**Background**

Light-and-sound cars that drive about by themselves sell well to children of three and up, but a child soon tires of one that only drives. We want a small battery car that drives on its own, stands up as a robot, folds back into a car and carries on, with no help from the child. It is played with indoors, on smooth hard floors among furniture and skirting boards. We mould toys and assemble them by hand.

**Goals**

- As a car, it measures at most 175 x 80 x 55 mm.
- As a robot, it stands at least 115 mm tall and at most 105 mm wide, with a head, arms and legs that can be recognised.
- It changes shape in 6 s or less each way, again and again while it is switched on.
- It drives at 0.2 to 0.35 m/s and gets away from walls by itself.
- It plays music and sounds and shows a light, all from one on/off control.
- It runs for 3 hours on one set of cells.

**Constraints**

- Volume is 200,000 a year.
- Cost ex works is at most 3.00 US dollars, without cells.
- Supply is 3 V from two LR6 (AA) cells, each at most 14.5 mm across and 50.5 mm long.
- Mass is under 200 g with cells, because it will fall off tables.
- Children will hold it down while it changes. This must not break it.
- Children will also tug the closed car by its nose. It must bear 20 N upward there.
- It must meet EN 71-1 and EN 62115. The cells are reached only with a tool, the screw stays with the toy, and a cell put in backwards does no harm.
- Our moulds take side slides, but no unscrewing cores or lifters.
- The assembly line presses, rivets, heat-stakes, screws, solders and cements. It does not adjust or shim.

## Design

**One motor for three jobs**

The toy has to drive, turn away from walls and change shape. The obvious layout has one motor for driving and one for the change, with a bump sensor and a reversing circuit. At 3 dollars I can't afford that, and there is no room for it either. Two AA cells lying lengthwise leave 20.7 mm between their troughs, which takes one 130-size can, 20 mm wide. A second can behind it would stand where the lift gears must go.

I also try the cells crosswise. The motor and lift gears need about 68 mm of length behind the steering, and two cells side by side add 29 mm. That makes a 155 mm car 184 mm long, over the limit of 175. So the cells lie on either side of one motor with a shaft at both ends. The front end drives and steers, and the rear end lifts. The motor only ever turns one way.

The motor takes 0.45 A at 3 V. At 40 % efficiency it gives 0.54 W, or 0.64 mN·m at 8,000 rpm.

For driving, 14 teeth drive 28, 8 drive 48 and 10 drive 15, which is 18 to 1. The 12 mm tyres then turn at 444 rpm, and 444 / 60 x 37.7 mm gives 0.28 m/s. With 60 % left after the gears, the axle has about 7 mN·m, a push of 1.2 N. Half the toy's weight on these tyres gives them only about 0.6 N of grip, at a friction of 0.8.

That surplus does the steering. The axle sits in a drum that turns freely about the upright shaft driving it. While the tyres grip, they hold the drum straight. At a wall they slip, and the shaft swings the drum round until the toy can run off. The toy stands on these two tyres and the rear wheels. The front show wheels hang 0.4 mm above the floor, so they can't spoil the steering.

**Standing the front half up**

The front of the car hangs on a mast that pivots 42.6 mm above the floor, just behind the middle of the roof. The rear shell stays down as the legs. A pivot at the tail would give a taller robot, but it would put the raised weight behind the rear axle and leave no legs.

Gearing the mast directly would need a reversing motor and two end switches. A crank needs neither, because its dead centres are the ends of the movement. Its 12.8 mm throw moves a slider 26 mm along the deck. A 20.6 mm link from the slider swings the mast 80°, since it acts only 17.3 mm from the pivot. The head then reaches 131 mm.

A single-start worm, a 22-tooth wheel, two steps of 28 to 8 and one of 40 to 8 make 1,347.5 to 1. The crank turns at 5.9 rpm, about 5 s each way. The worm's lead angle is 5.7°, so friction holds any pose without current.

I estimate that the lift needs 0.02 N·m at the crank. Divided by the ratio, that is a small part of the motor's torque, even with heavy losses in the worm. The last wheel drives the crank through ramped dogs under a spring of about 11 N. They click over at an estimated 0.06 N·m, so a child can hold the toy down. In mid-travel that leaves under 1 N at the nose.

At the closed dead centre the clutch can't help. A 20 N tug acts 90.3 mm from the pivot and the link 15.6 mm from it, so the link carries up to 20 x 90.3 / 15.6 = 116 N. The crank rod runs beside the link, so the nearer cheek takes most of this. I make the link's eyes 5.6 mm across and thicken three of them. If one cheek took everything, its upper bore would still see about 43 MPa, which is around the yield of ABS. That would dent it, so the upper eyes must become thicker, or the link a stronger plastic.

**Hood, head and arms without more drives**

A control slide on the mast hooks over a fixed pin near the mast's pivot. As the mast rises, the pin draws the slide 10 mm along it. Two fingers on the slide tip the hood through 101°, and a short link swings the head up out of the hood. The same slide pushes a strut in each arm, which turns the shoulder link 35°.

A door fixed to the shoulder link would turn by those 35° as well. I hang door and wheel on a separate carrier, steered by a peg in a slot, and they tilt only about 5°. The robot is 93 mm across the doors.

**Materials and moulds**

At 200,000 a year, nearly everything is injection moulded. The body is ABS, 1.1 to 1.3 mm thick for the sake of mass, and ABS can be cemented. Gears, control slide, crank, rod, shoulder links and struts are acetal, because they slide. Pins are cold-headed steel of 1.5 to 2.5 mm, running in moulded holes 0.1 to 0.15 mm wider. Ball bearings would cost money and gain nothing at these loads.

The worm's mould parts along its axis, so it needs no unscrewing core. The battery door is cut back under its two hooks, so that the mould reaches behind them without a lifter.

I buy the motor, slide switch, 18 mm speaker, lamp, plugs and screws. The board is to carry a voice chip with its sounds burnt in, and a resettable fuse for the motor; neither is in the model yet.

**Leads past a moving crank**

Ten thin leads join it all. The three from the left rear pass under a guard on the gearbox, clear of the crank. The lamp sits in the lift link and moves with it, so its two leads hang in a slack loop between two clips.

Each plus contact sits behind two lips that only a cell's nub can pass. A reversed cell touches nothing there.

The line builds the gearbox, the mast with hood and arms, and the rear shell as separate groups. Motor, contacts and steering drum go into the lower base, and the upper base closes it. Axle, gearbox and board follow, then the mast is hung on its cross shaft and the shell closes over it. Cabin, chest, wheels and doors come last. The cells sit behind one door, whose necked screw can't fall out. The wheel faces are cemented over their screws, so the wheels are not meant to be serviced.

**Against the brief**

- Car size: met, at 155 x 70 x 49 mm of the 175 x 80 x 55 mm allowed.
- Robot size: met, at 131 mm tall (at least 115) and 93 mm wide (at most 105). Whether children recognise head, arms and legs is to be tried on a sample.
- Change of shape: 5.2 s at the slower half, by calculation. The limit of 6 s needs 6,960 rpm, or about 2.6 V. Tired cells give less, so the lift's ratio must come down. To be tested on tired cells.
- Speed: 0.28 m/s by calculation, to be tested.
- Getting away from walls: to be tested on several floors, since it depends on grip.
- Sound, light and single control: one switch cuts everything, but sound and light aren't shown until the board's circuit is designed and tried. The lamp is hidden while the toy is a car, and I must ask the buyer about that.
- Run time: 0.57 A for 3 hours is 1.7 Ah, more than the 1.5 Ah or so that an alkaline cell gives at that current. A thriftier motor or pauses in the sound must bring it to about 0.5 A. Then to be tested.
- Mass: estimated at 150 g with cells, to be weighed.
- Cell size: met. The troughs leave 14.7 mm for 14.5 mm, and the longest cell leaves its spring 4.6 mm.
- Holding down: the clutch covers it in mid-travel. To be tested close to the dead centres.
- 20 N at the nose: not shown, and to be tested once the link is stronger. Besides the dent I expect as drawn, the hood's leverage could put 20 x 20.3 / 4.2 = 97 N on the control slide's hook. That would bend the 1.8 mm floor of the hook at 97 x 3.9 / 2.5 = 150 MPa, more than acetal bears. So two ribs under the hood land on the mast's fork, with a lever of 9.7 mm about the hinge, and share 20 x 20.3 / 9.7 = 42 N. They land once the hood has turned about 1.2°, while the play in the fingers and the hook lasts for about 2°. The test must show that moulded parts keep this order.
- Standards: missed as long as a fall can break the neck of an arm's carrier, as told below. The tool-only door, captive screw and reversed-cell guard are in place. The rest is to be tested, above all trapped fingers, because the crank's force rises near its dead centres. A finger between chest and deck keeps the crank away from them, though. Even 16 mm from the mast's pivot, one 5 mm thick stops the crank 59° short of closing. The crank then has a lever of 8.8 mm on the slider, and the link one of 14.2 mm on the mast, so the dogs click over at about 60 / 8.8 x 14.2 / 16 = 6 N on the finger. The arms move more slowly and can pinch harder, so the test must cover them too.
- Cost: not costed, so 3.00 dollars isn't shown. Parts, moulding and labour must be priced. One motor, no sensors and moulded bearings serve it.

There are also some weak spots. The crank has no dwell, so the toy is fully a car or fully a robot for only a second or two. If the buyer wants longer, the crank drive must change. The underside clears the floor by 1 mm, which rules out carpet. The front tyres pass the hood's corners by less than 2 mm as it rises. The neck of each arm's carrier is thin, and a fall on a front wheel will find it. That one I can't accept, since broken ABS can cut a child: before release, the neck must be thickened until it survives drops from table height, which may cost clearance at the hood. The model below still has the thin neck.

design.py (build123d, millimetres) builds the pieces and their assembly, and ends with product, the parts list, where each made piece names the folder of its shop programs. Its other words: bodies: what moves as one, the first standing still; joins: how the copies of a body hold; joints: a tree, each at 0 in the pose drawn; loops: pins that close a linkage; couples: gears, screws, belts and cables; rolls: how it runs on the floor; springs: their two ends; cables: drawn only; order: each copy with the way it comes from, and how far; show: about six seconds of the product at work; along: threaded on before the wire is fixed; yearly: how many are made in a year; spec: the ratings, loads, sizes and flows of such a product; drives: what moves each axis; tolerances: datums, sizes and fits that matter, by piece. Part 1 of 3:

FILE: design.py
"""Self-transforming robot car toy: one motor drives a bump-and-go swivel and a crank that stands the front of the car up as a robot.

Body pieces are drawn where they lie in the car (nose toward -y, floor at z = 0); the assembly lifts them into the robot.
"""

import cmath
import functools
import math
from itertools import pairwise

from build123d import *


# ---------------------------------------------------------------- moulding and fits
wall = 1.2
skin, thin_skin = 1.3, 1.1  # body panels; the rear shell and the doors have the first only behind their recesses
relief = 0.3  # depth of windows, lamps and seams in a panel
show_draft, rib_draft = 1.5, 0.7
gap = 0.2  # between pieces that pass each other
play, grip, cement = 0.15, 0.02, 0.05  # a running hole is wider than its pin, a knurled pin's hole narrower, a cemented seat wider
snug = 0.12  # the play of the hinges that place the hood, the head and the arms
slip = 0.06  # in the seats of plain pins, which are shut in at both ends
lead_in = 0.3  # chamfer at the mouth of a bore and on the point of a pin
motor_bore, tyre_stretch = 1.92, 0.3  # gears on the motor's 2 mm shaft; the tyres' bore under size
thin_pin, thick_pin = 1.5, 2
link_pin_length, pivot_pin_length, hood_pin_length, lift_pin_length, rod_pin_length, cross_shaft_length = 3.5, 4.6, 7, 12.4, 15, 17.2
gear_pin_x, control_pin_x, idler_pin_z = (-7.3, 4.4), (-5.3, 4.7), 14.3  # where the gears' pins and the control pin lie
pin_head_d, pin_head_h = {thin_pin: 2.3, thick_pin: 3.2}, 0.6
rivet_d, rivet_head, rivet_tail, rivet_set, rivet_pocket = 1.8, (2.6, 0.5), (1.4, 1.5), (2.2, 0.6), 2.6  # pairs are diameter and length
staked_rim, staked_h = 0.6, 0.6  # the head that is melted onto a moulded peg
washer_screw_length, washer_d, washer_head_h = 5, 6, 1.3
screw_d, screw_length, pilot_d, screw_hole_d, boss_d = 2, 6, 1.7, 2.3, 4.2
sunk_head_d, sunk_head_h = 3.8, 0.9
tower_d, tower_bore = 6.4, 4.2

# ---------------------------------------------------------------- wheels
rear_hub, front_hub = (46, 13), (-46.3, 13.4)  # (y, z)
wheel_d, wheel_width, wheel_x = 26, 6.4, 28.6
tread_count, tread_width, tread_depth, tread_band = 36, 0.9, 0.45, 1.2
face_d, face_seat, spoke_count, spoke_width, cap_d = 23, 4.6, 12, 1.2, 9
wheel_web, wheel_hub, wheel_hub_d = 2, (0.6, 3.8), 6.4
stub_d, stub_x, stub_collar = 4, 32.6, (5.6, 29)  # the moulded axle of a wheel, its end, and the diameter and face of its collar

# ---------------------------------------------------------------- base
floor_z, floor_top, seam_z, deck_z = 3, 4.2, 15, 21.5
base_half, chin_z, toe_y = 18.8, 10.5, -17
bracket_z = (12.1, 15.9)  # under the ribs, under the bar
base_nose = [(10, -31.5), (base_half, -20)]
sole_y = -14.8
floor_plan = [(0, toe_y), (base_half, toe_y), (base_half + 1, sole_y), (31, sole_y), (31, 28.5), (27.4, 31), (27.4, 61), (0, 61)]
gate_tab = [(30, 12), (stub_x, 14.6), (stub_x, 21.4), (30, 24)]  # under the left sill
tray_plan = [(0, 60), (27.4, 60), (27.4, 63), (27.2, 70.5), (27.2, 76), (0, 76)]
tray_profile = [(55, floor_z), (69.3, floor_z), (74.9, 15.4), (72, 15.4), (68, 11.5), (55, 11.5)]
swivel_y, ring_d, well_d, well_z, plateau_z = -14, 34.4, 30.6, 13.25, 14.4
deck_half, deck_end, deck_chamfer, slot_start, slot_width = 18.6, 34.5, 2.5, 2, 3.3
nose_screw, deck_screw, toe_screw, tail_screw = (14.4, -0.4), (12.4, 30), (25.3, -8), (23.3, 71.3)
tag_cover = 20.8  # the deck reaches so far out over the tags of the front contacts
nose_tower_z, toe_tower_z, tail_tower_z = 13.2, 8, 28.6
# Two troughs for IEC LR6 (AA) cells, 14.5 x 50.5 at most, one on each side of the motor
cell_x, cell_z, cell_length, trough_half, trough_wall = 18.9, 10.4, 50.3, 7.45, 1.1
trough_y = (5.5, 62.1)
roof_windows = [(13, 32.8), (34.8, 54.6)]
skirt_end = trough_y[0] - trough_wall - 0.6
door_z, door_pad_z, door_screw, door_hook_x, door_hook_y = 1.9, 1, (-2.6, 65.6), 6.5, 5.5
door_screw_length, door_screw_neck, door_boss_top = 8, (1.4, 3.2), 9  # the neck's diameter, and its end under the head
contact_t, contact_width, contact_z, contact_radius = 0.3, 7.6, (6.4, 16.4), 0.3
tag_width, tag_length, tag_eye = 2.4, 3.8, (1, 2.8)  # the solder eye's diameter, and its place along the tag
contact_slot, contact_lip, contact_mouth, contact_dimple = 0.72, 1, 6, (2, 0.7)  # the dimple's top and height; it reaches the lowest nub of an LR6 cell
roof_z = cell_z + trough_half + trough_wall
plate_y = (trough_y[0] + contact_t + 0.1, trough_y[1] - contact_t - 0.1)
cell_spring_wire, cell_spring_d, cell_spring_coils, cell_spring_free = 0.45, 5, 4, 8.6  # 3 N on the shortest cell, 4.4 on the longest
cell_reach = contact_dimple[1] + cell_length  # from the plus plate to the cell's minus end
cell_spring_length = plate_y[1] - plate_y[0] - cell_reach
switch_at, switch_size, switch_travel = (-13, 66.7, 7.8), (12.7, 6.7, 6.4), 2.2  # SS12D10 slide switch
switch_knob, switch_pitch, switch_pin_h = (3.9, 3, 6), 4.7, 4
speaker_at, speaker_d, speaker_h = (19.8, 64.2, 20), 18, 3.2
board_screws, board_z, board_size, board_t = [(-12.4, 39), (-12.4, 57)], 24.5, (17.6, 26), 1
ear_t, board_screw_length = 2.5, 8  # the board's screws hold the gearbox's ears as well
board_at, board_corner, lead_clip = (-18, 48), 1, (-16.8, 33)
board_rests = [(-24.6, 37), (-24.6, 53)]  # these bear the board when its plugs are pushed in
# Sockets of the JST PH series: place of the middle of the pins on the board, turn, poles
sockets = {"loom": ((0, 0), 90, 6), "lamp": ((-0.6, -11), 180, 2)}
socket_pitch, socket_ends, socket_sides, socket_h, plug_h = 2, 3.9, (-2.8, 1.7), 6, 8

# ---------------------------------------------------------------- motor and travel gears
module, pressure_angle, backlash = 0.5, 20, 0.1
gear_bore, clutch_bore = thin_pin + 0.1, 2.6
closer = 0.05  # loose gears are set closer, since the load parts them by the play of their bores
pinion_teeth, pinion_shift = 8, 0.5
swivel_pinion_teeth, swivel_pinion_shift, swivel_pinion_width = 10, 0.4, 2.3
pinion_tips = {pinion_teeth: 2.62, swivel_pinion_teeth: 3.12}
motor_y, motor_z, motor_size = 10.2, 11.5, (20, 15, 25)  # can of size 130
motor_bosses = ((6.15, 1.7), (10, 2.3))  # its front bearing and its end bell: diameter, height
motor_pinion_teeth, motor_pinion_y, motor_pinion_width = 14, 8.4, 2.6
motor_shaft_y, motor_gear_cap = (motor_pinion_y - motor_pinion_width, 46.6), 0.9  # both gears bottom on the shaft's ends
idler_teeth, swivel_wheel_teeth, axle_crown_teeth, crown_disc, crown_clearance = 28, 48, 15, 1, 0.15
idler_y = swivel_y + module * (swivel_wheel_teeth + pinion_teeth) / 2 - closer
idler_z, idler_top, idler_keeper, end_play = 15.65, 18.8, (4.6, 5), 0.1
swivel_wheel_z, swivel_wheel_top, swivel_pinion_z, swivel_shaft_length = 17, 18.9, 8.6, 11.9
drive_wheel_d, drive_hub_d, drive_wheel_x, drive_wheel_width = 12, 9, 7.3, 4
axle_z, axle_rib_x, axle_crown_x = drive_wheel_d / 2, (5.8, 7.2), 3.4
drum_d, drum_wall, drum_z, drum_top, drum_screw_y = 28.6, 1, 2.1, 12.1, 10
sleeve_d, sleeve_z, swivel_bore = 4, (11, 15.3), thick_pin + 0.1  # the drum turns on the swivel shaft, and bears on its sleeve's end

# ---------------------------------------------------------------- lift gears
worm_d, worm_length, worm_end = 5, 8, 47.5
worm_wheel_teeth, step_teeth, clutch_teeth = 22, 28, 40
worm_wheel_at = (43.5, motor_z + (worm_d + module * worm_wheel_teeth) / 2)
first_step_bearing, crank_at = 96, (58.2, 19.8)
case_x, cover_x = (3.3, 4.5), (-6.3, -5.1)
worm_wheel_x, step_x, clutch_x = -4.95, (-4.9, -3.1), 1.5
worm_wheel_disc = (4.05, 5.35)  # clear of the second step gear, and of the clutch wheel when that slips
step_width, step_length, clutch_width = 1.5, 6.2, 1.6
gate_pocket = ((2.8, 0), 2.2, 0.5)  # sinks the step gear's gate: place, diameter, depth
case_screws = [(50.8, 6.6), (30.5, 37.5), (61, 32.6)]
case_tenons, tenon_length, case_foot, foot_z, foot_t = (41, 58), 4, (7.4, 40.6), 10.2, 1.8
lead_guard = [(64.2, 4.3), (65.3, 4.3), (69.8, 7.3), (69.2, 8.2), (64.2, 4.95)]
dog_count, dog_height, dog_flank, dog_hub_d = 4, 0.5, 45, 6.8
crank_shaft_d, crank_shaft_x, crank_shaft_length, crank_shaft_head = 2.5, -3.8, 10.7, (5, 1.5)
spring_wire, spring_d, spring_coils, spring_free = 0.6, 4.6, 3, 7
crank_radius, crank_x, crank_pin_d, crank_eye_d = 12.8, (4.7, 7), 3, 5.2
rod_x, rod_length, rod_bows = (7.1, 8.9), 43.75, (2.9, 9.1)  # the faces of the rod's eyes; the heights of its two edges over its chord
rod_t, rod_recess_d = 2.4, 6.4  # between the eyes it is thicker, and the heads of both pins lie in recesses

# ---------------------------------------------------------------- transformation; pivots are (y, z) in the car
mast_pivot, lift_pin, lift_length, slider_pin_z = (15, 42.6), (7.5, 27), 20.6, 27
lift_half, lift_face, lamp_from_foot = 6, 3.5, 4.5
lift_eye_d, lift_boss_x = 5.6, rod_x[0] - gap  # the lift link's eyes, and the face of the boss on the one beside the crank rod
lamp_seat, lamp_leg_x, lamp_leg_d, lamp_leg_z, lamp_clip = 0.2, 1.27, 0.7, 2.1, (21.7, 2.7)
slider_nose, slider_tail, slider_foot = 17, 6.2, (0.2, 6.2)
control_pin, hood_pivot, hood_pin = (9.9, 36.5), (-55, 21.5), (-60.1, 17.3)
flap_pivot, flap_slope, flap_tail, head_anchor = (-51, 27.5), 23, (-44.7, 32.4), (-37, 14)
hood_rib_x, finger_x, fork_x = (9.7, 11.2), (12.05, 14.15), (14.45, 16.5)
hood_lead = 0.1  # the fingers stand this far ahead, so that the hood shuts in spite of the play
# The arms' pivots are (x, y), and their links lie in layers under the mast
shoulder_pivot, strut_pivot, elbow_pivot, strut_top, wrist_pin = (10, -20.3), (18.7, -30.3), (22, -39.2), (11.6, -43), (19.2, -18.3)
wrist_slot_end, wrist_d, arm_stud = (17.5, -23.7), 2.4, (23.9, -27.6)
link_t, arm_t, arm_gap, arm_boss_d = 1.5, 2.2, 0.15, 4
mast_z = 30
shoulder_z, carrier_z, strut_z = (mast_z - k * (arm_t + arm_gap) for k in (1, 2, 3))
rivet_length = shoulder_z - strut_z + 0.05
rivet_blank_length = round(rivet_length + rivet_tail[1] + rivet_set[1] * (rivet_set[0] / rivet_tail[0]) ** 2 + 0.1, 1)
journal_d, journal_top = 4.6, 36.9  # a shoulder link's moulded shaft
mast_half, mast_top, slide_z, slide_t, slide_half, slide_stroke = 16, mast_z + link_t, mast_z + link_t + gap, 1.3, 5.9, 10.3
cabin_posts, post_d, torso_screw, torso_peg_y = (-24, -2), 4, (14.6, 8.4), -12
hook_x, lug_x = (6.5, 8.4), (3.1, 4.6)  # the mast's hooks and the slider's ears
mast_lug_x, lug_rib_y = (2.2, 4.1), -8  # the lift link's lugs run forward as ribs under the mast
door_tongue, tongue_z = (-27, -17.4, 31.4), 22.3  # from y, to y, out to x
car_angle, top_angle, crank_angle = -13.5, 172.5, 166  # the crank's dead centres, and where it is drawn

# ---------------------------------------------------------------- body panels
# Rows across the car: y, height on the middle line, then (x, z) of each crease from the roof rail outward.
cabin_rows = [
    (-54, 31.7, (25, 28), (27.3, 26.3), (28, 22)),
    (-43, 37.6, (23.8, 32.6), (26.9, 29.4), (27.6, 22)),
    (-32, 42.2, (21.8, 37), (26.5, 30), (27.2, 22)),
    (-21, 45.6, (19.8, 41), (26.2, 31), (26.9, 22)),
    (-10, 47.3, (18.6, 43.4), (25.9, 32.6), (26.6, 22)),
    (1, 47.5, (18, 44.5), (25.6, 34.3), (26.3, 22)),
    (12, 47, (18, 44.6), (25.4, 35.3), (26.1, 22)),
]
shell_rows = [
    (-5, 47.5, (18, 44.4), (24.9, 34.4), (26.6, 31.6), (29.8, 26), (31.2, 2)),
    (9, 47.2, (18, 44.6), (25, 35.2), (27.2, 32.4), (30.2, 22), (32, 2)),
    (23, 46.3, (18.3, 43.4), (24.8, 35.8), (28.7, 34), (31.8, 26), (32.7, 2)),
    (37, 43.8, (18, 41.3), (23.4, 36.7), (28.3, 36.6), (31.9, 30.5), (32.8, 2)),
    (51, 40.6, (16.5, 38.7), (20.6, 36.6), (27.4, 37.8), (31.7, 32.4), (32.6, 2)),
    (65, 38, (14, 37.1), (17.2, 36), (26.4, 37), (31, 33), (31.9, 2)),
    (80, 36.4, (12, 35.9), (15, 35.3), (25.6, 36.2), (29.8, 33), (30.7, 2)),
]
# Rows along the hood: x, how far the wall moves that row inward, then (y, z) from the windscreen to the nose.
hood_rows = [
    (0, 0, (-43, 34.6), (-52, 32.7), (-60, 29.8), (-68, 25.2), (-74, 18.8)),
    (6.2, 0, (-43, 34.4), (-52, 32.5), (-60, 29.6), (-67.6, 25.2), (-73, 19.5)),
    (10.4, 0, (-43, 33.8), (-52, 31.9), (-60, 28.7), (-66.5, 24.6), (-71.7, 19.6)),
    (15, 0, (-43, 33.2), (-51, 31.4), (-58, 28.8), (-64.5, 25.2), (-70, 20.1)),
    (21.7, 0, (-43, 31.9), (-50, 30.6), (-56, 28.8), (-61, 26.3), (-65.8, 22.4)),
    (24, 0, (-43, 32), (-51, 31.1), (-58, 29), (-63.5, 24.6), (-68, 16.5)),
    (28.5, 0.4, (-43, 31), (-51, 30.7), (-57.5, 28.5), (-63.5, 22.5), (-68, 12.5)),
    (32, 0.9, (-43, 28.4), (-50, 28.4), (-56, 26.3), (-61.5, 20.5), (-66, 11.5)),
    (33, 1, (-43, 20), (-50, 20), (-55, 19), (-60, 15.5), (-64.5, 9.5)),
]
# Rows across a door: y, then (x, z) from the sill up to the window.
door_rows = [
    (-46, (33.6, 4), (33.3, 9), (33, 20), (31.4, 28), (27.4, 31.2)),
    (-34, (33.6, 4), (33.2, 9), (33.2, 19), (32.2, 26), (27.2, 30.6)),
    (-22, (34, 4), (33.1, 8.5), (33.6, 13), (32.3, 26.8), (26.8, 31.6)),
    (-10, (34.5, 4), (33, 8.5), (33.6, 16), (32, 28.8), (26.5, 33.2)),
    (2, (34.9, 4), (33, 8.5), (33.4, 18), (31.5, 31.2), (26.3, 35.2)),
    (14, (35, 4), (33.1, 8.5), (33.6, 19), (31.4, 33.1), (26.1, 37)),
    (26, (35, 4), (33.4, 8.5), (34.6, 21), (32.4, 34.8), (26.6, 39.2)),
]
# Rows along the wing: x, leading edge (y, z), trailing edge (y, z).
wing_rows = [(0, (70.6, 48.3), (79.8, 44.2)), (7.5, (71.4, 46.4), (78.6, 43.3)), (19.3, (71, 43.7), (80, 41.3)), (28.3, (69.6, 45), (77.8, 42.3))]
wing_plate, wing_plate_x, wing_tab = [(63.5, 35), (78.5, 35), (78, 42.4), (69.3, 45.3)], (28.1, 29.9), (65.5, 71.5, 32.6)

hood_z, lip_z = 6.8, 8.2
hood_edge = [(0, -51.9), (9.6, -50.4), (17, -47.9), (25.2, -44.4), (27, -45.6), (36, -46.4)]
hood_opening = [(0, -67.8), (7.5, -68), (9.5, -66), (9.5, -45), (0, -45)]
corner_x = 31.3
hood_corner = [(corner_x, -80), (corner_x, -63.4), (33.2, -57.6), (36, -57.6), (36, -80)]
hood_lip = [(0, -75.3), (10.3, -74.3), (11.6, -75), (24.4, -71.6), (corner_x - 0.9, -69.6), (corner_x + 0.1, -68.4), (corner_x + 0.1, -63), (0, -63)]
lip_rise = (1.3, 8, 11.6)  # the middle of the splitter stands higher: by how much, out to where, and the end of its ramp
hood_fin = [(-68.4, lip_z - 0.2), (-63, lip_z - 0.2), (-62, 17.6), (-66.4, 17.2), (-67.4, 12)]
hood_arch = [(-66.2, 2), (-64.7, 12), (-63.1, 17.6), (-60.5, 22.6), (-56.8, 26.4), (-52.4, 28.8), (-40, 28.9), (-40, 2)]
hood_dip = [(9, -55.2), (23.4, -47.4), (23.4, -50.4), (20.9, -57.8), (9, -64.4)]
hood_cheek = [(9.9, -66.4), (20.6, -60), (20.9, -63.6), (15, -67.6), (8.2, -70.6)]
nose_panel = [(0, -73.3), (5.8, -72.3), (8.9, -66.9), (0, -66.9)]
fender_crest = [(25.6, -46.6), (28.2, -48), (28.2, -54.8), (24.2, -60.8), (22.2, -57.6), (24.4, -50.8)]
hinge_notch = [(9, -54.4), (11.3, -54.2), (11.3, -51.2), (9, -51.4)]
headlamp = [(26.8, -68.4), (28.9, -63.3), (28.9, -59), (28.2, -56.6), (24.3, -62.6), (25.6, -66.4)]
corner_intake = [(29.2, -66.6), (31.6, -66), (31.6, -62.6), (29.2, -64.2)]
grille_back = [(0, -71.8), (8, -70.6), (15, -67.8), (23.4, -63.2)]
grille_cells = [
    [(-9.8, 9.9), (9.8, 9.9), (8.2, 13.3), (-8.2, 13.3)],
    [(-7.6, 14.5), (7.6, 14.5), (6.2, 18.3), (0, 17.7), (-6.2, 18.3)],
    [(11.7, 8.7), (22.8, 8.7), (22.8, 15.3), (9.5, 13.5)],
    [(8.9, 14.7), (22.8, 16.5), (21.4, 21), (15, 19), (7.5, 18.4)],
]
cabin_sill = [(-60, 30.2), (-22, 30.2), (-10, 31.8), (3, 34.4), (20, 34.4)]
cabin_front = [(0, -50.4), (9.6, -49.4), (17, -47.1), (25.2, -43.6), (36, -39.2)]
cabin_end = [(0, 9.4), (8, 9.2), (18, 5.3), (30, 1.4)]
windscreen = [(0, -49.2), (9, -48), (21.6, -42.2), (16.6, -18.5), (0, -21)]
side_windows = [[(22.6, -27), (25.5, -28), (25, 1.4), (19.8, 2.4), (19.7, -5), (20.3, -13), (21.3, -20.5)], [(25.8, -38.5), (25.6, -30), (22.8, -29.5)]]
roof_dip = [(0, -19.4), (15.2, -17.2), (14.2, -10), (11.8, -1), (9, 11), (0, 11)]
# Rows along the roof scoop, which starts on the cabin and runs on over the rear shell: y, half its width, its top.
scoop_nose, scoop_rows = [(3.2, 6.2, 47.3), (4.6, 6.8, 48.5), (12, 7, 48.3)], [(12.4, 7, 48.3), (24, 6, 48.2), (43, 2, 45.4)]
scoop_hollow = [(17.5, 5.3, 47), (24, 4.7, 46.9), (36, 2.2, 45.1)]
# The doors' upper rear corners run 12 mm past the seam, over the side intakes, so that the arms end square; the seam stays as a step
door_outline = [(-44.9, 29), (-39.5, 27.9), (-34.8, 24), (-31.6, 18), (-30, 5.3), (2.8, 5.3), (3.4, 7.5), (13.5, 18), (24.4, 32), (24.4, 40), (-44.9, 40)]
door_scoop = [(5, 12.6), (11, 29), (12.6, 40), (27, 40), (27, 12.6)]
door_scallop = [(-16, 15.4), (-14, 11.8), (2.6, 9.6), (4.8, 16.4)]
shell_z, leg_gap = 4.5, 18.7
shell_front = [(0, 10.5), (8, 10.3), (18, 5.9), (18.5, 5.7)]
shin = [(-4, 0), (-3, 19), (-1.8, 27.5), (4.2, 34), (5.7, 44), (5.9, 52)]
shell_tail = [(0, 79.4), (12, 79.2), (34, 77.6)]
tail_sweep = [(60, 0), (60, 9.7), (72, 12.6), (81, 23.5)]
rear_arch = [(29.2, 0), (30.8, 21), (36.6, 26.4), (44, 28), (51, 27.5), (57.4, 24.4), (62.4, 18.5), (63.5, 0)]
quarter_window = [(19.3, 7.6), (24.2, 6.6), (23.8, 26), (21.4, 29.2), (20, 22), (19.3, 15)]
side_intake = [(36, 4.5), (36, 22.5), (29.4, 22.5), (27.9, 8)]
intake_side = [(2, 9), (12, 9), (16, 23.5), (22, 31), (22, 45), (2, 45)]
deck_gutter = [(28.3, 25), (24.8, 38), (20.6, 51), (15.8, 60.5), (14, 68), (21.6, 66.6), (23, 54), (26.2, 39)]
fender_vent = [(27.2, 42), (27.1, 50.4), (26, 51.2), (26.8, 58.4), (24.2, 54), (24.7, 50)]
shell_backing = [(18.4, 5), (36, 3), (36, 69), (13, 69), (14.8, 60), (19.6, 50), (23.4, 36), (18.4, 24)]  # lies behind all of these
spine_rows = [(30, 7.4, 45.2), (42, 6, 44.3), (56, 3.6, 41.4), (68, 1.8, 38.2)]  # y, half the width and the top of the ridge under the fin
bumper_rows = [(62, (32.9, 8), (31.2, 21)), (73, (32.6, 11), (30.7, 22)), (79.4, (31.4, 19), (30.1, 23))]  # y, the foot and the top of the bumper's flare
louvres = [((14.4, 32.2, 44.4), (6.2, 38.2, 44.2)), ((14.4, 41.5, 42.4), (4.8, 50, 41.9)), ((14.2, 51.3, 40.5), (3.4, 61.6, 39.6))]  # ends of the rear edges
louvre_length, louvre_fall = 11, 0.7
vent_depth = 0.8
tail_vents = [[(-6.5, 24.5), (6.5, 24.5), (8.6, 28), (6.5, 31.5), (-6.5, 31.5), (-8.6, 28)], [(10.5, 28.4), (27.8, 30.4), (27.8, 32.2), (9, 33)],
    [(9, 23.6), (26, 23.6), (28, 28.6), (10.8, 26.8)]]
toe_x, toe_ribs, toe_rib_d = (19.3, 31.2), (20.8, 24.4, 28), 2.4
toe_profile = [(-15.4, shell_z), (-14.6, 16.4), (-12.4, 18.2), (1.6, 19.7), (1.6, shell_z)]

torso_z, torso_crest, thigh_radius = 23.1, 21.9, 20.8
torso_plan = [(0, -29), (10.8, -29), (13, -27.6), (13, -23.6), (10.8, -21.2), (10.4, -18.4), (8.6, -15.8), (7.9, -12.6), (8.2, -10), (9.4, -8), (13.4, -7), (15, -5.6), (15.4, -3.2),
    (15, -0.4), (17.9, 0.9), (18.5, 12.2), (17, 15.2), (16.9, 21.3), (14.2, 24), (9.5, 24), (7, 21), (6.5, 1.3), (0, 1.3)]
torso_rim = [(-15.5, 25), (-14, 26), (0, 26), (4, mast_z)]
hip, thigh_plates = (10.9, -3.1), [(0.2, 5.2), (5.7, 11.9), (12.4, 19.4)]
thigh_flanks = [[(16.7, 1), (17.7, 1.2), (17.9, 5), (16.7, 5.2)], [(16.7, 5.7), (17.9, 5.5), (18.1, 9.6), (16.7, 10)], [(16.7, 10.6), (18.3, 10.4), (18.2, 12), (16.7, 14)]]
# The head is drawn from the flap's pivot: across, up, and forward from its rim.
head_rim, head_front, head_pegs = -2.9, 2.6, (3.2, 8.6)
flap_half, flap_lug_x, flap_tail_t = 9.3, 7.7, 2.1
flap_curve = [(-1.2, -4.85), (5.3, -5.35), (11, -5.1), (16.2, -4.2)]
skull_plan = [(0, -4.4), (7.3, -4.4), (7.5, 9), (6.8, 11.2), (5.4, 12.9), (3.2, 14.2), (0, 14.7)]
head_notch = [(-7, -4), (-0.9, -4), (-1.2, -1.3), (-7, -1.3)]  # clears the flap's collar
eye = [(1.1, 3.9), (3.2, 3), (6, 4.9), (1.2, 4.8)]
mouth = [(-1.25, -2.9), (1.25, -2.9), (0.9, 0), (-0.9, 0)]


# ================================================================ features
ADD, CUT, ASIDE = Mode.ADD, Mode.SUBTRACT, Mode.PRIVATE
SIDE, FRONT = Plane.YZ, Plane.XZ  # sketched in (y, z) and extruded along +x; sketched in (x, z) and extruded along -y


def put(solid, mode=ADD, twin=False):
    """Adds a feature to the piece or cuts it, with its mirror image if it has a twin."""
    if mode != ASIDE:
        add([solid, solid.mirror(Plane.YZ)] if twin else solid, mode=mode)
    return solid


def both(half):
    """A symmetric outline from its half at +x."""
    return half + [(-x, y) for x, y in reversed(half) if x]


def box(u0, u1, v0, v1):
    return [(u0, v0), (u1, v0), (u1, v1), (u0, v1)]


def inset(outline, by):
    """The outline with every edge moved inward."""
    points = [complex(*p) for p in outline]
    turning = math.copysign(1, sum((a.conjugate() * b).imag for a, b in pairwise(points + points[:1])))
    moved = []
    for before, at, after in zip(points[-1:] + points, points, points[1:] + points[:1]):
        one, two = (turning * 1j * edge / abs(edge) for edge in (at - before, after - at))
        moved.append(at + by * (one + two) / (1 + (one * two.conjugate()).real))
    return [(p.real, p.imag) for p in moved]


def pad(outline, start, end, lean=0, on=Plane.XY, mode=ADD, twin=False):
    """An outline or sketch extruded from start to end; it narrows toward the end by the draft angle lean."""
    with BuildPart(mode=ASIDE) as feature:
        with BuildSketch(on.offset(start)):
            Polygon(*outline, align=None) if isinstance(outline, list) else add(outline)
        extrude(amount=end - start, dir=on.z_dir)
        if lean:
            sides = feature.faces().filter_by(lambda face: abs(face.normal_at().dot(on.z_dir)) < 0.5)
            draft(sides, on.offset(start), math.copysign(1, end - start) * lean)
    return put(feature.part, mode, twin)


def post(at, d, start, end, lean=0, on=Plane.XY, mode=ADD, twin=False):
    """A round boss or hole from start to end; it narrows toward the end by the draft angle lean."""
    height = abs(end - start)
    seat = Plane(on.from_local_coords((*at, start)), on.x_dir, on.z_dir * (end - start))
    tip = d / 2 - height * math.tan(math.radians(lean))
    return put(Solid.make_cone(d / 2, tip, height, seat) if lean else Solid.make_cylinder(d / 2, height, seat), mode, twin)


def facets(sections, mode=ADD, twin=False):
    """A faceted feature through outlines in space."""
    return put(Solid.make_loft([Wire.make_polygon(section) for section in sections], ruled=True), mode, twin)


def level(outline, z):
    return [(x, y, z) for x, y in outline]


def bar(points, width):
    """The sketch of a round-ended bar through the points."""
    with BuildSketch(mode=ASIDE) as sketch:
        for a, b in pairwise(complex(*p) for p in points):
            with Locations(Location((((a + b) / 2).real, ((a + b) / 2).imag), math.degrees(cmath.phase(b - a)))):
                SlotCenterToCenter(abs(b - a), width)
    return sketch.sketch


def lobe(outline, *eyes):
    """The sketch of a plate with round eyes (centre, diameter)."""
    with BuildSketch(mode=ASIDE) as sketch:
        Polygon(*outline, align=None)
        for at, d in eyes:
            with Locations(at):
                Circle(d / 2)
    return sketch.sketch


def tapered(*eyes):
    """The sketch of a link whose edges run from eye to eye (centre, diameter)."""
    with BuildSketch(mode=ASIDE) as sketch:
        for (start, start_d), (end, end_d) in pairwise(eyes):
            a, b = complex(*start), complex(*end)
            left, right = (cmath.rect(0.5, cmath.phase(b - a) + side * math.acos((start_d - end_d) / 2 / abs(b - a))) for side in (1, -1))
            outline = [a + left * start_d, a + right * start_d, b + right * end_d, b + left * end_d]
            add(lobe([pair(corner) for corner in outline], (start, start_d), (end, end_d)))
    return sketch.sketch


def rib(profile, across, root, tip, mode=ADD, twin=False):
    """A web with a side profile (y, z), between two x at the height root; its sides have draft toward the height tip."""
    web = pad(profile, across[0] - 1, across[1] + 1, on=SIDE, mode=ASIDE)
    return put(web & pad(box(*across, -120, 120), root, tip, rib_draft, mode=ASIDE), mode, twin)


def leaning(profile, across, foot, top, twin=False):
    """A web with a side profile (y, z) that leans inward as it rises: the core forms its inner face, the cavity the outer."""
    (inner, outer), shift = across, (top - foot) * math.tan(math.radians(rib_draft))
    slab = pad([(inner, foot), (outer, foot), (outer - shift, top), (inner - shift, top)], -120, 120, on=FRONT, mode=ASIDE)
    return put(slab & pad(profile, inner - 1, outer + 1, on=SIDE, mode=ASIDE), twin=twin)


def recess(plan, panel, twin=True):
    """Sinks what lies inside the plan outline down to the panel's relief."""
    put(pad(plan, 9, 60, mode=ASIDE) - panel, CUT, twin)


def emboss(plan, panel, twin=True):
    """Raises what lies inside the plan outline up to the face of a panel that stands proud."""
    put(pad(plan, 9, 60, mode=ASIDE) & panel, twin=twin)


def bore(at, d, mouth, end, on=Plane.XY, twin=False):
    """A hole from its mouth to its end, with a lead-in."""
    post(at, d, mouth, end, on=on, mode=CUT, twin=twin)
    post(at, d + 2 * lead_in, mouth, mouth + math.copysign(lead_in, end - mouth), 45, on, CUT, twin)


def peg(at, d, root, top, staked):
    """A moulded pivot: with the head that is melted onto it after fitting, or as it leaves the mould."""
    head_d = d + 2 * staked_rim
    if staked:
        post(at, d, root, top)
        post(at, head_d, top, top + staked_h)
    else:
        tip = top + staked_h * (head_d / d) ** 2 - lead_in + 0.05
        post(at, d, root, tip)
        post(at, d, tip, tip + lead_in, 45)


def rivet_seat(at, face, top):
    """The hole for a rivet's tail, and the pocket in which that is set."""
    post(at, rivet_tail[0] + 0.05, face, top, mode=CUT)
    post(at, rivet_pocket, face + rivet_tail[1], top, -rib_draft, mode=CUT)


def stub_axle(hub, root, twin=False):
    """The moulded axle of a wheel, with the pilot for the screw that keeps it."""
    collar_d, collar_x = stub_collar
    post(hub, collar_d, root, collar_x, on=SIDE, twin=twin)
    post(hub, stub_d, collar_x, stub_x - lead_in, on=SIDE, twin=twin)
    post(hub, stub_d, stub_x - lead_in, stub_x, 45, SIDE, twin=twin)
    pilot(hub, stub_x, stub_x - washer_screw_length - 0.5, SIDE, twin)


def pilot(at, mouth, floor, on=Plane.XY, twin=False):
    """The cored hole for a 2 mm tapping screw."""
    post(at, pilot_d, mouth, floor, rib_draft, on, CUT, twin)


def screw_boss(at, root, tip, depth=5.6, twin=False):
    """A boss from root to tip with the pilot hole of a 2 mm tapping screw."""
    way = math.copysign(1, root - tip)
    post(at, boss_d, tip, root, -rib_draft, twin=twin)
    pilot(at, tip, tip + way * depth, twin=twin)


def tower_room(at, top):
    return post(at, tower_bore, top - wall, floor_z - 1, -rib_draft, mode=ASIDE)


def screw_tower(at, foot, top):
    """A pair of sunk seats for screws that are driven from under the floor."""
    post(at, tower_d, top, foot, -rib_draft, twin=True)
    put(tower_room(at, top), CUT, twin=True)
    post(at, screw_hole_d, top - wall, top, mode=CUT, twin=True)


def countersink(at, face, hole_d=screw_hole_d):
    post(at, hole_d, face, face + 2, mode=CUT)
    post(at, sunk_head_d, face, face + sunk_head_h, 45, mode=CUT)


# ================================================================ gear teeth
def tooth_angle(teeth, shift, radius):
    """Half the angle that an involute tooth fills at a radius."""
    pressure = math.radians(pressure_angle)
    roll = math.acos(min(1, module * teeth / 2 * math.cos(pressure) / radius))
    return (math.pi / 2 + 2 * shift * math.tan(pressure)) / teeth + math.tan(pressure) - pressure - math.tan(roll) + roll


def tip_radius(teeth, shift):
    return pinion_tips.get(teeth, module * (teeth / 2 + 1 + shift))


def root_radius(teeth, shift):
    return module * (teeth / 2 - 1.25 + shift)


def spur(teeth, shift=-pinion_shift, thinning=backlash / 2):
    """The sketch of a spur gear, with a tooth on +x."""
    root, tip = root_radius(teeth, shift), tip_radius(teeth, shift)
    start = max(root, module * teeth / 2 * math.cos(math.radians(pressure_angle)))
    half = lambda r: tooth_angle(teeth, shift, r) - thinning / (module * teeth)
    flank = [(r * math.cos(half(r)), r * math.sin(half(r))) for r in (start, (start + tip) / 2, tip)]
    other = [(x, -y) for x, y in flank]
    foot = (0.9 * root * math.cos(half(start)), 0.9 * root * math.sin(half(start)))
    with BuildSketch(mode=ASIDE) as tooth:
        with BuildLine():
            ThreePointArc(*flank)
            Line(flank[2], other[2])
            ThreePointArc(*other)
            Polyline(other[0], (foot[0], -foot[1]), foot, flank[0])
        make_face()
    with BuildSketch(mode=ASIDE) as gear:
        Circle(root)
        with PolarLocations(0, teeth):
            add(tooth.sketch)
    return gear.sketch


def pinion():
    return spur(pinion_teeth, pinion_shift)


def crown_teeth(teeth, mate, shift, behind, width):
    """Face teeth under z = 0, for a pinion of mate teeth whose axis lies behind under that face. Their flanks flatten outward."""
    pitch_radius, sections = module * teeth / 2, []
    for radius in (pitch_radius - 0.1, pitch_radius - 0.1 + width):
        rolling = radius * mate / teeth
        slope = math.tan(math.acos(pitch_radius * math.cos(math.radians(pressure_angle)) / radius))
        half = math.pi * radius / teeth - rolling * tooth_angle(mate, shift, rolling) - backlash / 2
        top = root_radius(mate, shift) + crown_clearance
        at_root, at_tip = half + (behind - rolling) * slope, max(half - (rolling - top) * slope, 0.08)
        at_root = min(at_root, 0.92 * math.pi * radius / teeth)
        sections.append([(radius, -at_root, 0), (radius, at_root, 0), (radius, at_tip, top - behind), (radius, -at_tip, top - behind)])
    tooth = facets(sections, ASIDE)
    with PolarLocations(0, teeth):
        add(tooth)


def dogs(face, way):
    """The clutch's ramped teeth on a face, pointing up (1) or down (-1)."""
    half, ramp = math.tan(math.pi / dog_count / 2), dog_height / 2 * math.tan(math.radians(dog_flank))
    inner, outer = crank_shaft_d / 2 + 0.35, dog_hub_d / 2 - 0.45
    sector = lambda wider: [(r, side * (r * half + wider - 0.02)) for r, side in ((inner, -1), (outer, -1), (outer, 1), (inner, 1))]
    dog = facets([level(sector(ramp), face), level(sector(-ramp), face + way * dog_height)], ASIDE)
    with PolarLocations(0, dog_count, start_angle=0 if way > 0 else 180 / dog_count):
        add(dog)


# ================================================================ linkage
def meet(a, to_a, b, to_b, side):
    """The point at two distances from two points, left (1) or right (-1) of the way from a to b."""
    apart = abs(b - a)
    along = (to_a**2 - to_b**2 + apart**2) / (2 * apart)
    return a + (b - a) / apart * complex(along, side * math.sqrt(to_a**2 - along**2))


def angle(way):
    return math.degrees(cmath.phase(way))


def polar(radius, degrees):
    return cmath.rect(radius, math.radians(degrees))


def pair(point):
    return point.real, point.imag


def between(a, b):
    return math.dist(a, b)


step_centres, clutch_centres = (module * (pinion_teeth + teeth) / 2 - closer for teeth in (step_teeth, clutch_teeth))
first_step_at = pair(complex(*worm_wheel_at) + polar(step_centres, first_step_bearing))
second_step_at = pair(meet(complex(*first_step_at), step_centres, complex(*crank_at), clutch_centres, 1))
gear_seats = [(worm_wheel_at, tip_radius(worm_wheel_teeth, 0)), *[(at, tip_radius(step_teeth, -pinion_shift)) for at in (first_step_at,
    second_step_at)], (crank_at, tip_radius(clutch_teeth, -pinion_shift))]
tail_on_flap = pair((complex(*flap_tail) - complex(*flap_pivot)) / polar(1, 180 + flap_slope))


# ================================================================ body panels
def crowned(rows, depth):
    """A panel lofted along the car, a crowned roof between creased sides; depth under its outer face."""
    wires = []
    for k, (y, top, *creases) in enumerate(rows):
        before, after = rows[max(k - 1, 0)], rows[min(k + 1, len(rows) - 1)]
        sink = depth * math.hypot(1, (after[1] - before[1]) / (after[0] - before[0]))
        rail_x, rail_z = creases[0]
        half = [(0.55 * rail_x, top - 0.25 * (top - rail_z)), *creases]
        outline = inset([(0, top), *half, *[(-x, z) for x, z in reversed(half)]], sink)[: len(half) + 1]
        outline[-1] = (outline[-1][0], creases[-1][1] - depth)
        right = [Vector(x, y, z) for x, z in outline]
        left = [Vector(-x, y, z) for x, z in outline]
        sides = [*right[2:], *left[:1:-1]]
        roof = Edge.make_spline([left[2], left[1], right[0], right[1], right[2]], parameters=[0, 1, 2, 3, 4])
        wires.append(Wire([roof, *(Edge.make_line(a, b) for a, b in pairwise(sides))]))
    return Solid.make_loft(wires)


@functools.cache
def cabin_skin(depth=0):
    return crowned(cabin_rows, depth)


@functools.cache
def shell_skin(depth=0):
    return crowned(shell_rows, depth)


@functools.cache
def hood_skin(depth=0):
    """The hood lofted across the car, creased at every row; depth under its outer face."""
    wires = []
    for x, inward, *line in [(-x, -inward, *line) for x, inward, *line in hood_rows[:0:-1]] + hood_rows:
        x -= inward * depth
        top = [Vector(x, y + 0.9 * depth, z - depth) for y, z in line]
        foot = hood_z - 2 * depth
        corners = [top[-1], Vector(x, top[-1].Y - 0.035 * (top[-1].Z - foot), foot), Vector(x, top[0].Y, foot), top[0]]
        wires.append(Wire([Edge.make_spline(top, parameters=[0, 1, 2, 3, 4]), *(Edge.make_line(a, b) for a, b in pairwise(corners))]))
    return Solid.make_loft(wires, ruled=True)


@functools.cache
def door_skin(depth=0):
    """The left door as a block out from the cabin's side; depth under its outer face."""
    wires = []
    for y, *line in door_rows:
        edge_x, edge_z = line[-1]
        outline = inset([*line, (edge_x - 3, edge_z + 1), (edge_x - 3, line[0][1])], depth)[: len(line) - 1]
        outline[0] = (outline[0][0], line[0][1] - depth)
        back = edge_x - 0.8 * depth
        wires.append(Wire.make_polygon([(x, y, z) for x, z in (*outline, (back, edge_z - 0.6 * depth), (back, outline[0][1]))]))
    return Solid.make_loft(wires)


def ahead_of(line, by=0):
    """The plan of all that lies ahead of a symmetric line across the car."""
    return both([(x, y + by) for x, y in line] + [(line[-1][0], -110)])


def behind(line, by=0):
    return both([(x, y + by) for x, y in line] + [(line[-1][0], 110)])


def grille_space():
    """All that lies ahead of the grille's back wall."""
    return pad(ahead_of(grille_back), 0, 30, mode=ASIDE)


def hood_room():
    """The hollow under the hood."""
    with BuildPart(mode=ASIDE) as room:
        add(hood_skin(skin))
        pad(ahead_of([*grille_back, (grille_back[-1][0] + wall, grille_back[-1][1])], wall), 0, 30, -rib_draft, mode=CUT)
    return room.part


hood_bores = [(hood_pivot, thick_pin + snug, hood_rib_x[1]), (flap_pivot, thin_pin + snug, hood_rib_x[1]), (hood_pin, thick_pin - grip, finger_x[0] - 0.1)]


def make_hood():
    rib_top = [(-64, 25.4), (-58, 28.6), (-52, 30.9), (-50.6, 31)]
    with BuildPart() as hood:
        add(hood_skin())
        for plan in (both(nose_panel), fender_crest):
            emboss(plan, hood_skin(-relief), twin=plan[0][0] > 0)
        for plan in (hood_dip, hood_cheek, hinge_notch, headlamp, corner_intake):
            recess(plan, hood_skin(relief))
        rise, flat, ramp = lip_rise
        top = both([(0, lip_z + rise), (flat, lip_z + rise), (ramp, lip_z), (40, lip_z), (40, 0)])
        put(pad(both(hood_lip), hood_z, 12, mode=ASIDE) & pad(top, 62, 76, 1.2, FRONT, ASIDE))  # the splitter, with its fins and blocks
        rib(hood_fin, (corner_x - 1.3, corner_x + 0.3), lip_z - 0.2, 19, twin=True)
        pad([(23.6, -70.6), (29.2, -68.8), (29.2, -66), (23.6, -66)], lip_z - 0.2, 11, 20, twin=True)
        put(hood_room(), CUT)
        for cell in grille_cells:
            put(pad(cell, 62, 80, -1, FRONT, ASIDE) & grille_space(), CUT, twin=cell[0][0] > 0)
        pad(hood_corner, hood_z, 30, -rib_draft, mode=CUT, twin=True)
        pad(hood_arch, 24, 40, on=SIDE, mode=CUT, twin=True)
        pad(behind(hood_edge), 0, 40, mode=CUT)
        pad(both(hood_opening), 20, 40, mode=CUT)
        # Two ribs carry the hinge, the hood pin and the flap
        profile = lobe([*rib_top, (-49, 28.4), (-49.1, 26.7), (-53, 20.6), (-58.6, 16), (-62.1, 17)], (flap_pivot, 4.2))
        rib(profile, hood_rib_x, 31, 14, twin=True)
        seat = lobe([rib_top[0], (-57.4, 28.8), (hood_pin[0] + 2.2, hood_pin[1]), (hood_pin[0] - 2.2, hood_pin[1])], (hood_pin, 4.4))
        rib(seat, (hood_rib_x[0], finger_x[0]), 31, 14, twin=True)
        # Two more land on the mast's fork when the nose is tugged, which spares the control slide; notched for the way of the flap's pins
        over_fork = (fork_x[0] + 0.25, fork_x[1] - 0.3)
        landing = [(-48.9, 32), (-48.9, 29.4), (-50, 28.55), (-50.4, 29), (-51.7, 29), (-52.8, 27.1), (-56.6, 25), (-59, 25), (-59, 32)]
        tie = pad(box(hood_rib_x[1] - 0.3, over_fork[0] + 0.3, -58.6, -57.4), 31, 25.2, rib_draft, mode=ASIDE)
        put((rib(landing, over_fork, 33, 14, ASIDE) + tie) & hood_skin(skin / 2), twin=True)
        for at, d, mouth in hood_bores:
            bore(at, d, mouth, hood_rib_x[0] - 1, SIDE, twin=True)
    return hood.part


def make_head_flap():
    """Drawn from its pivot: across, toward its free end, and toward the head."""
    inner = [(v, w + wall) for v, w in flap_curve]
    end = flap_curve[-1][0]
    with BuildPart() as flap:
        with BuildSketch(SIDE):
            with BuildLine():
                Spline(*flap_curve)
                Line(flap_curve[-1], inner[-1])
                Spline(*inner)
                Line(inner[0], flap_curve[0])
            make_face()
        extrude(amount=flap_half, both=True)
        pad([(flap_half - 1.8, end + 0.1), (flap_half + 1, end + 0.1), (flap_half + 1, end - 2.7)], -7, 0, mode=CUT, twin=True)
        # Lugs for the pivot pins, the tail for the head link and sockets for the head
        rib(lobe([(-1.1, -3.9), (2.6, -4.3), (1.8, 0), (-1.8, 0), (-1.9, -2.6)], ((0, 0), 3.6)), (flap_lug_x, flap_half), -5, 3, twin=True)
        bore((0, 0), thin_pin - grip, flap_half, flap_lug_x - 0.5, SIDE, twin=True)
        rib(lobe([(3, -4.4), (-1, -4), (-2.4, -2.7), (tail_on_flap[0], tail_on_flap[1] - 1.5), (tail_on_flap[0], tail_on_flap[1] + 1.5), (0, -0.8)],
            (tail_on_flap, 3.5)), (-flap_tail_t, 0), -5, 3)
        pad([(0.2 - flap_half, -1.4), (0.2 - flap_half, -5), (-7.4, -6.2), (-1, -6.2), (-1, -5.4), (2.4, -5.4), (2.4, -6.2), (7.4, -6.2),
            (flap_half - 0.2, -5), (flap_half - 0.2, -1.4)], -2.55, -1.5)  # the collar
        bore(tail_on_flap, thin_pin - grip, 0, -flap_tail_t, SIDE)
        for x in (-head_pegs[0], head_pegs[0]):
            post((x, head_pegs[1]), 3.8, -4.6, head_rim + 1.6)
            post((x, head_pegs[1]), thick_pin + cement, head_rim - 0.9, head_rim + 1.6, mode=CUT)
    return flap.part


def head_room():
    """The hollow of the mask, open under the chin."""
    return pad(both([(0, -7), (5.6, -7), (6.3, 8.6), (5.6, 10.9), (4.5, 12.1), (2.7, 13.1), (0, 13.5)]), head_rim - 1, head_front - wall, 3, mode=ASIDE)


def make_head():
    with BuildPart() as head:
        pad(both(skull_plan), head_rim, head_front, 3)
        pad([(5.6, 2.8), (8.8, 2.8), (8.7, 9), (7.9, 15.9), (5.4, 15.9)], head_rim, 1.4, 6, twin=True)  # ears and horns
        pad([(6.4, 3.3), (8.25, 3.3), (8.2, 9), (6.4, 9)], 1.4, head_front + 0.5, 8, twin=True)  # ends of the visor
        pad(box(-2.7, 2.7, 10.6, 15.7), head_rim, head_front + 0.8, 3)  # crest
        facets([level(box(-2.35, 2.35, 11, 15.35), head_front + 0.8), level(box(-2.1, 2.1, 11.2, 12.6), head_front + 2)])
        brow = both([(0, 5.2), (6.1, 5.4), (7.1, 6.2), (7.1, 9.2), (4.6, 9.7), (2.6, 11.4), (0, 11.4)])
        pad(brow, head_front - 0.6, head_front + 0.7, 8)
        pad(both([(0, 5.4), (1.4, 5.4), (2.5, 11), (0, 11)]), head_front + 0.7, head_front + 1.4, 25)
        pad(bar([(0, 7.4), (0, 9.7)], 1.7), head_front + 1.1, head_front + 2, mode=CUT)
        pad([(3.8, 5), (6.5, 5), (5, 7.2), (4.2, 6.7)], head_front + 0.3, head_front + 2, mode=CUT, twin=True)  # notches over the eyes
        pad([(3.6, -4.1), (7, -4.1), (7.1, 3.6), (3.6, 1.6)], head_front - 0.6, head_front + 1, 8, twin=True)  # cheeks
        for v in (-2.2, -0.7, 0.8):
            pad(box(4.6, 6.2, v, v + 0.5), head_front + 0.7, head_front + 2, mode=CUT, twin=True)
        pad(box(6.2, 6.6, -2.2, 1.3), head_front + 0.7, head_front + 2, mode=CUT, twin=True)
        pad(both([(0, -5.8), (2.9, -5.8), (2.1, 1.1), (0.8, 2), (0.7, 5.6), (0, 5.6)]), head_front - wall, head_front + 1.5, 6)  # nose and chin
        put(head_room(), CUT)
        pad(head_notch, -9, 9, on=SIDE, mode=CUT)
        pad(eye, 0, 6, mode=CUT, twin=True)
        pad(mouth, 0, 6, mode=CUT)
        post(head_pegs, 3.4, head_rim + 1.6, head_front - 0.5, twin=True)
        post(head_pegs, thick_pin, head_rim + 1.6, head_rim - 0.3, twin=True)
        post(head_pegs, thick_pin, head_rim - 0.3, head_rim - 0.7, 30, twin=True)
    return head.part


def scoop(rows, foot, mode=ADD):
    return facets([[(-half, y, foot), (1.2 - half, y, top), (half - 1.2, y, top), (half, y, foot)] for y, half, top in rows], mode)


def make_cabin():
    with BuildPart() as cabin:
        add(cabin_skin())
        for plan in (windscreen, roof_dip):
            recess(both(plan), cabin_skin(relief), twin=False)
        scoop(scoop_nose, 45)
        put(cabin_skin(skin), CUT)
        for plan in side_windows:
            recess(plan, cabin_skin(relief))
        pad([*cabin_sill, (20, 10), (-60, 10)], -40, 40, on=SIDE, mode=CUT)
        pad(ahead_of(cabin_front), 20, 50, mode=CUT)
        pad(behind(cabin_end), 50, 20, -show_draft, mode=CUT)
        # Two posts stand on the mast; their fins keep the control slide down
        for y in cabin_posts:
            fins = pad(box(-3.3, 3.3, y - 0.5, y + 0.5), slide_z + slide_t + gap, 50, -rib_draft, mode=ASIDE)
            put((post((0, y), post_d, mast_top, 50, -rib_draft, mode=ASIDE) + fins) & cabin_skin(skin / 2))
            put(post((0, y), pilot_d, mast_top, 50, rib_draft, mode=ASIDE) & cabin_skin(skin), CUT)
    return cabin.part

def door_blank(side):
    with BuildPart() as door:
        add(door_skin())
        pad([(-31.2, 5.3), (-21, 5.3), (-23.4, 8), (-27, 8.6), (-29.2, 18.6), (-33, 25.2), (-35.6, 23), (-32.4, 17.6)], 31, 34.3, 8, SIDE)  # flare of the wheel arch
        pad([(-27.4, 28.4), (-24.2, 29), (-24.4, 33), (-26.6, 32.6)], 27, 33.4, 6, SIDE)  # mirror
        backing = [pad(inset(side_view, -1), 24, 38, on=SIDE, mode=ASIDE) for side_view in (door_scoop, door_scallop)]
        put(door_skin(thin_skin).cut(*backing), CUT)
        put(door_skin(skin), CUT)
        for side_view in (door_scoop, door_scallop):
            put(pad(side_view, 38, 24, rib_draft, SIDE, ASIDE) - door_skin(relief), CUT)
        pad(door_outline, 24, 38, rib_draft, SIDE, Mode.INTERSECT)
        # A socket for the carrier's tongue
        start, end, reach = door_tongue
        put(pad(box(start - wall, end + wall, tongue_z - wall, tongue_z + arm_t + wall), reach - 2.8, 35, -rib_draft, SIDE, ASIDE) & door_skin(skin / 2))
        pad(box(start - 0.03, end + 0.03, tongue_z - 0.03, tongue_z + arm_t + 0.03), 26, reach, on=SIDE, mode=CUT)
    return door.part if side > 0 else door.part.mirror(Plane.YZ)


def make_left_door():
    return door_blank(1)


def make_right_door():
    return door_blank(-1)


def toe_room():
    return pad(inset([(toe_profile[0][0], 0), *toe_profile[1:3], (1.6, 19.7), (1.6, 0)], wall), toe_x[0], toe_x[1], on=SIDE,
        mode=ASIDE) & pad(box(toe_x[0] + wall, toe_x[1] - wall, -30, 30), 0, 25, rib_draft, mode=ASIDE)


def ahead_of_shins(by=0):
    return pad([*[(y + by, z - by / 4) for y, z in shin], (-20, 52), (-20, -by / 4)], -40, 40, on=SIDE, mode=ASIDE)


def louvre(edge, depth=0, mode=ADD):
    """A pair of louvres from the ends of the rear edge; depth under their outer faces."""
    a, b = (Vector(end) for end in edge)
    forward = Vector(0, -louvre_length, louvre_fall)
    normal = (b - a).cross(forward)
    plan = inset([(p.X, p.Y) for p in (a, b, b + forward, a + forward)], depth)
    top = [(x, y, a.Z - depth - (normal.X * (x - a.X) + normal.Y * (y - a.Y)) / normal.Z) for x, y in plan]
    return facets([level(inset(plan, -0.6), 33), top], mode, twin=True)


def shell_room():
    """The hollow of the rear shell: closed by the shins and the tail, open between the legs."""
    with BuildPart(mode=ASIDE) as room:
        add(shell_skin(thin_skin))
        pad(shell_backing, 8, 50, mode=CUT, twin=True)
        add(shell_skin(skin))
        scoop(scoop_hollow, 38)
        for edge in louvres:
            louvre(edge, wall)
        put(ahead_of_shins(1.5) & pad(box(leg_gap, 50, -30, 30), 52, -2, rib_draft, mode=ASIDE), CUT, twin=True)
        pad(behind(shell_tail, -vent_depth - wall), 0, 50, -show_draft, mode=CUT)
    return room.part


def make_rear_shell():
    with BuildPart() as shell:
        add(shell_skin())
        for plan in (quarter_window, deck_gutter, fender_vent):
            recess(plan, shell_skin(relief))
        put((pad(side_intake, 5, 60, mode=ASIDE) & pad(intake_side, 20, 40, on=SIDE, mode=ASIDE)) - shell_skin(relief), CUT, twin=True)
        for edge in louvres:
            louvre(edge)
        scoop(scoop_rows, 38)
        facets([[(-half - 2, y, top - 3.4), (-1, y, top), (1, y, top), (half + 2, y, top - 3.4)] for y, half, top in spine_rows])
        facets([[(-half, y, 34), (-0.5, y, top), (0.5, y, top), (half, y, 34)] for y, half, top in ((22, 1.5, 48), (52, 1.6, 48.1), (72.6, 1.4, 45.9))])  # fin
        rib([(3.3, 2), (29.6, 2), (29.6, 9.6), (23, 7.4), (3.8, 7)], (31, 33.6), 2, 12, twin=True)  # sills
        put(ahead_of_shins(), CUT)
        pad(ahead_of(shell_front), 30, 55, -show_draft / 3, mode=CUT)
        pad(behind(shell_tail), 0, 50, -show_draft, mode=CUT)
        facets([[(22, y, foot[1]), (foot[0], y, foot[1]), (top[0], y, top[1]), (22, y, top[1])] for y, foot, top in bumper_rows], twin=True)
        rib(toe_profile, toe_x, shell_z, 25, twin=True)
        for x in toe_ribs:
            with BuildLine(mode=ASIDE) as path:
                FilletPolyline(*[(x, y + 0.55, z - 0.55) for y, z in ((toe_profile[0][0] - 0.2, 2), (-14.5, 18), (-1.8, 19.4))], radius=2.4)
            put(Solid.sweep(Face(Wire.make_circle(toe_rib_d / 2, Plane(path.line @ 0, z_dir=path.line % 0))), path.wire()), twin=True)
        put(shell_room(), CUT)
        put(toe_room(), CUT, twin=True)
        pad(box(-40, 40, -30, 90), -5, shell_z, mode=CUT)
        pad(rear_arch, 26, 40, on=SIDE, mode=CUT, twin=True)
        pad([*tail_sweep, (81, 0)], -40, 40, on=SIDE, mode=CUT)
        for vent in tail_vents:
            put(pad(vent, -75, -82, -show_draft, FRONT, ASIDE) & pad(behind(shell_tail, -vent_depth), 0, 50, -show_draft, mode=ASIDE), CUT, twin=vent[0][0] > 0)
        # Seats for the wing's end plates, and bosses for four screws
        put(pad(box(26.6, 33, wing_tab[0] - 1.6, wing_tab[1] + 1.6), 37, wing_tab[2] - 0.6, rib_draft, mode=ASIDE) & shell_skin(skin / 3), twin=True)
        put(pad(box(27, 30.35, wing_tab[0] - 1.3, wing_tab[1] + 1.3), 32, wing_plate[0][1] + 0.5, rib_draft, mode=ASIDE) - shell_skin(skin / 2), twin=True)
        pad(wing_seat(), wing_plate[0][1], 45, mode=CUT, twin=True)
        pad(wing_slot(), 30, 45, mode=CUT, twin=True)
        pad(box(-6, 5.6, mast_pivot[0] - 0.7, mast_pivot[0] + 0.7), 46, mast_pivot[1] + 2.2 + gap, rib_draft)  # backs the gearbox's arms
        screw_boss(toe_screw, 18, toe_tower_z, 8, twin=True)
        screw_boss(tail_screw, 35.4, tail_tower_z, twin=True)
    return shell.part


def wing_seat():
    return box(wing_plate_x[0] - 0.05, 36, wing_plate[0][0] - 0.1, 82)


def wing_slot():
    return box(wing_plate_x[0] - 0.03, wing_plate_x[1] - 0.67, wing_tab[0] - 0.05, wing_tab[1] + 0.05)


def make_wing():
    with BuildPart() as wing:
        rows = [(-x, *edges) for x, *edges in wing_rows[:0:-1]] + wing_rows
        facets([[(x, front, high), (x, back, low), (x, back - 0.1, low - 1.3), (x, front + 0.1, high - 1.5)] for x, (front, high), (back, low) in rows])
        leaning(wing_plate, wing_plate_x, wing_plate[0][1], 46, twin=True)
        pad(box(wing_plate_x[0], wing_plate_x[1] - 0.7, *wing_tab[:2]), wing_tab[2], wing_plate[0][1], twin=True)
    return wing.part


def torso_room():
    return pad(inset(both(torso_plan), thin_skin), mast_z + 1, torso_z + thin_skin, rib_draft, mode=ASIDE) - thigh_sweep(wall)


def thigh_sweep(depth=0):
    """What the thighs leave free to swing over the base."""
    return pad(box(mast_pivot[0], 30, 18, 27), -25, 25, on=SIDE, mode=ASIDE) - post(mast_pivot, 2 * (thigh_radius - depth), -26, 26, on=SIDE, mode=ASIDE)
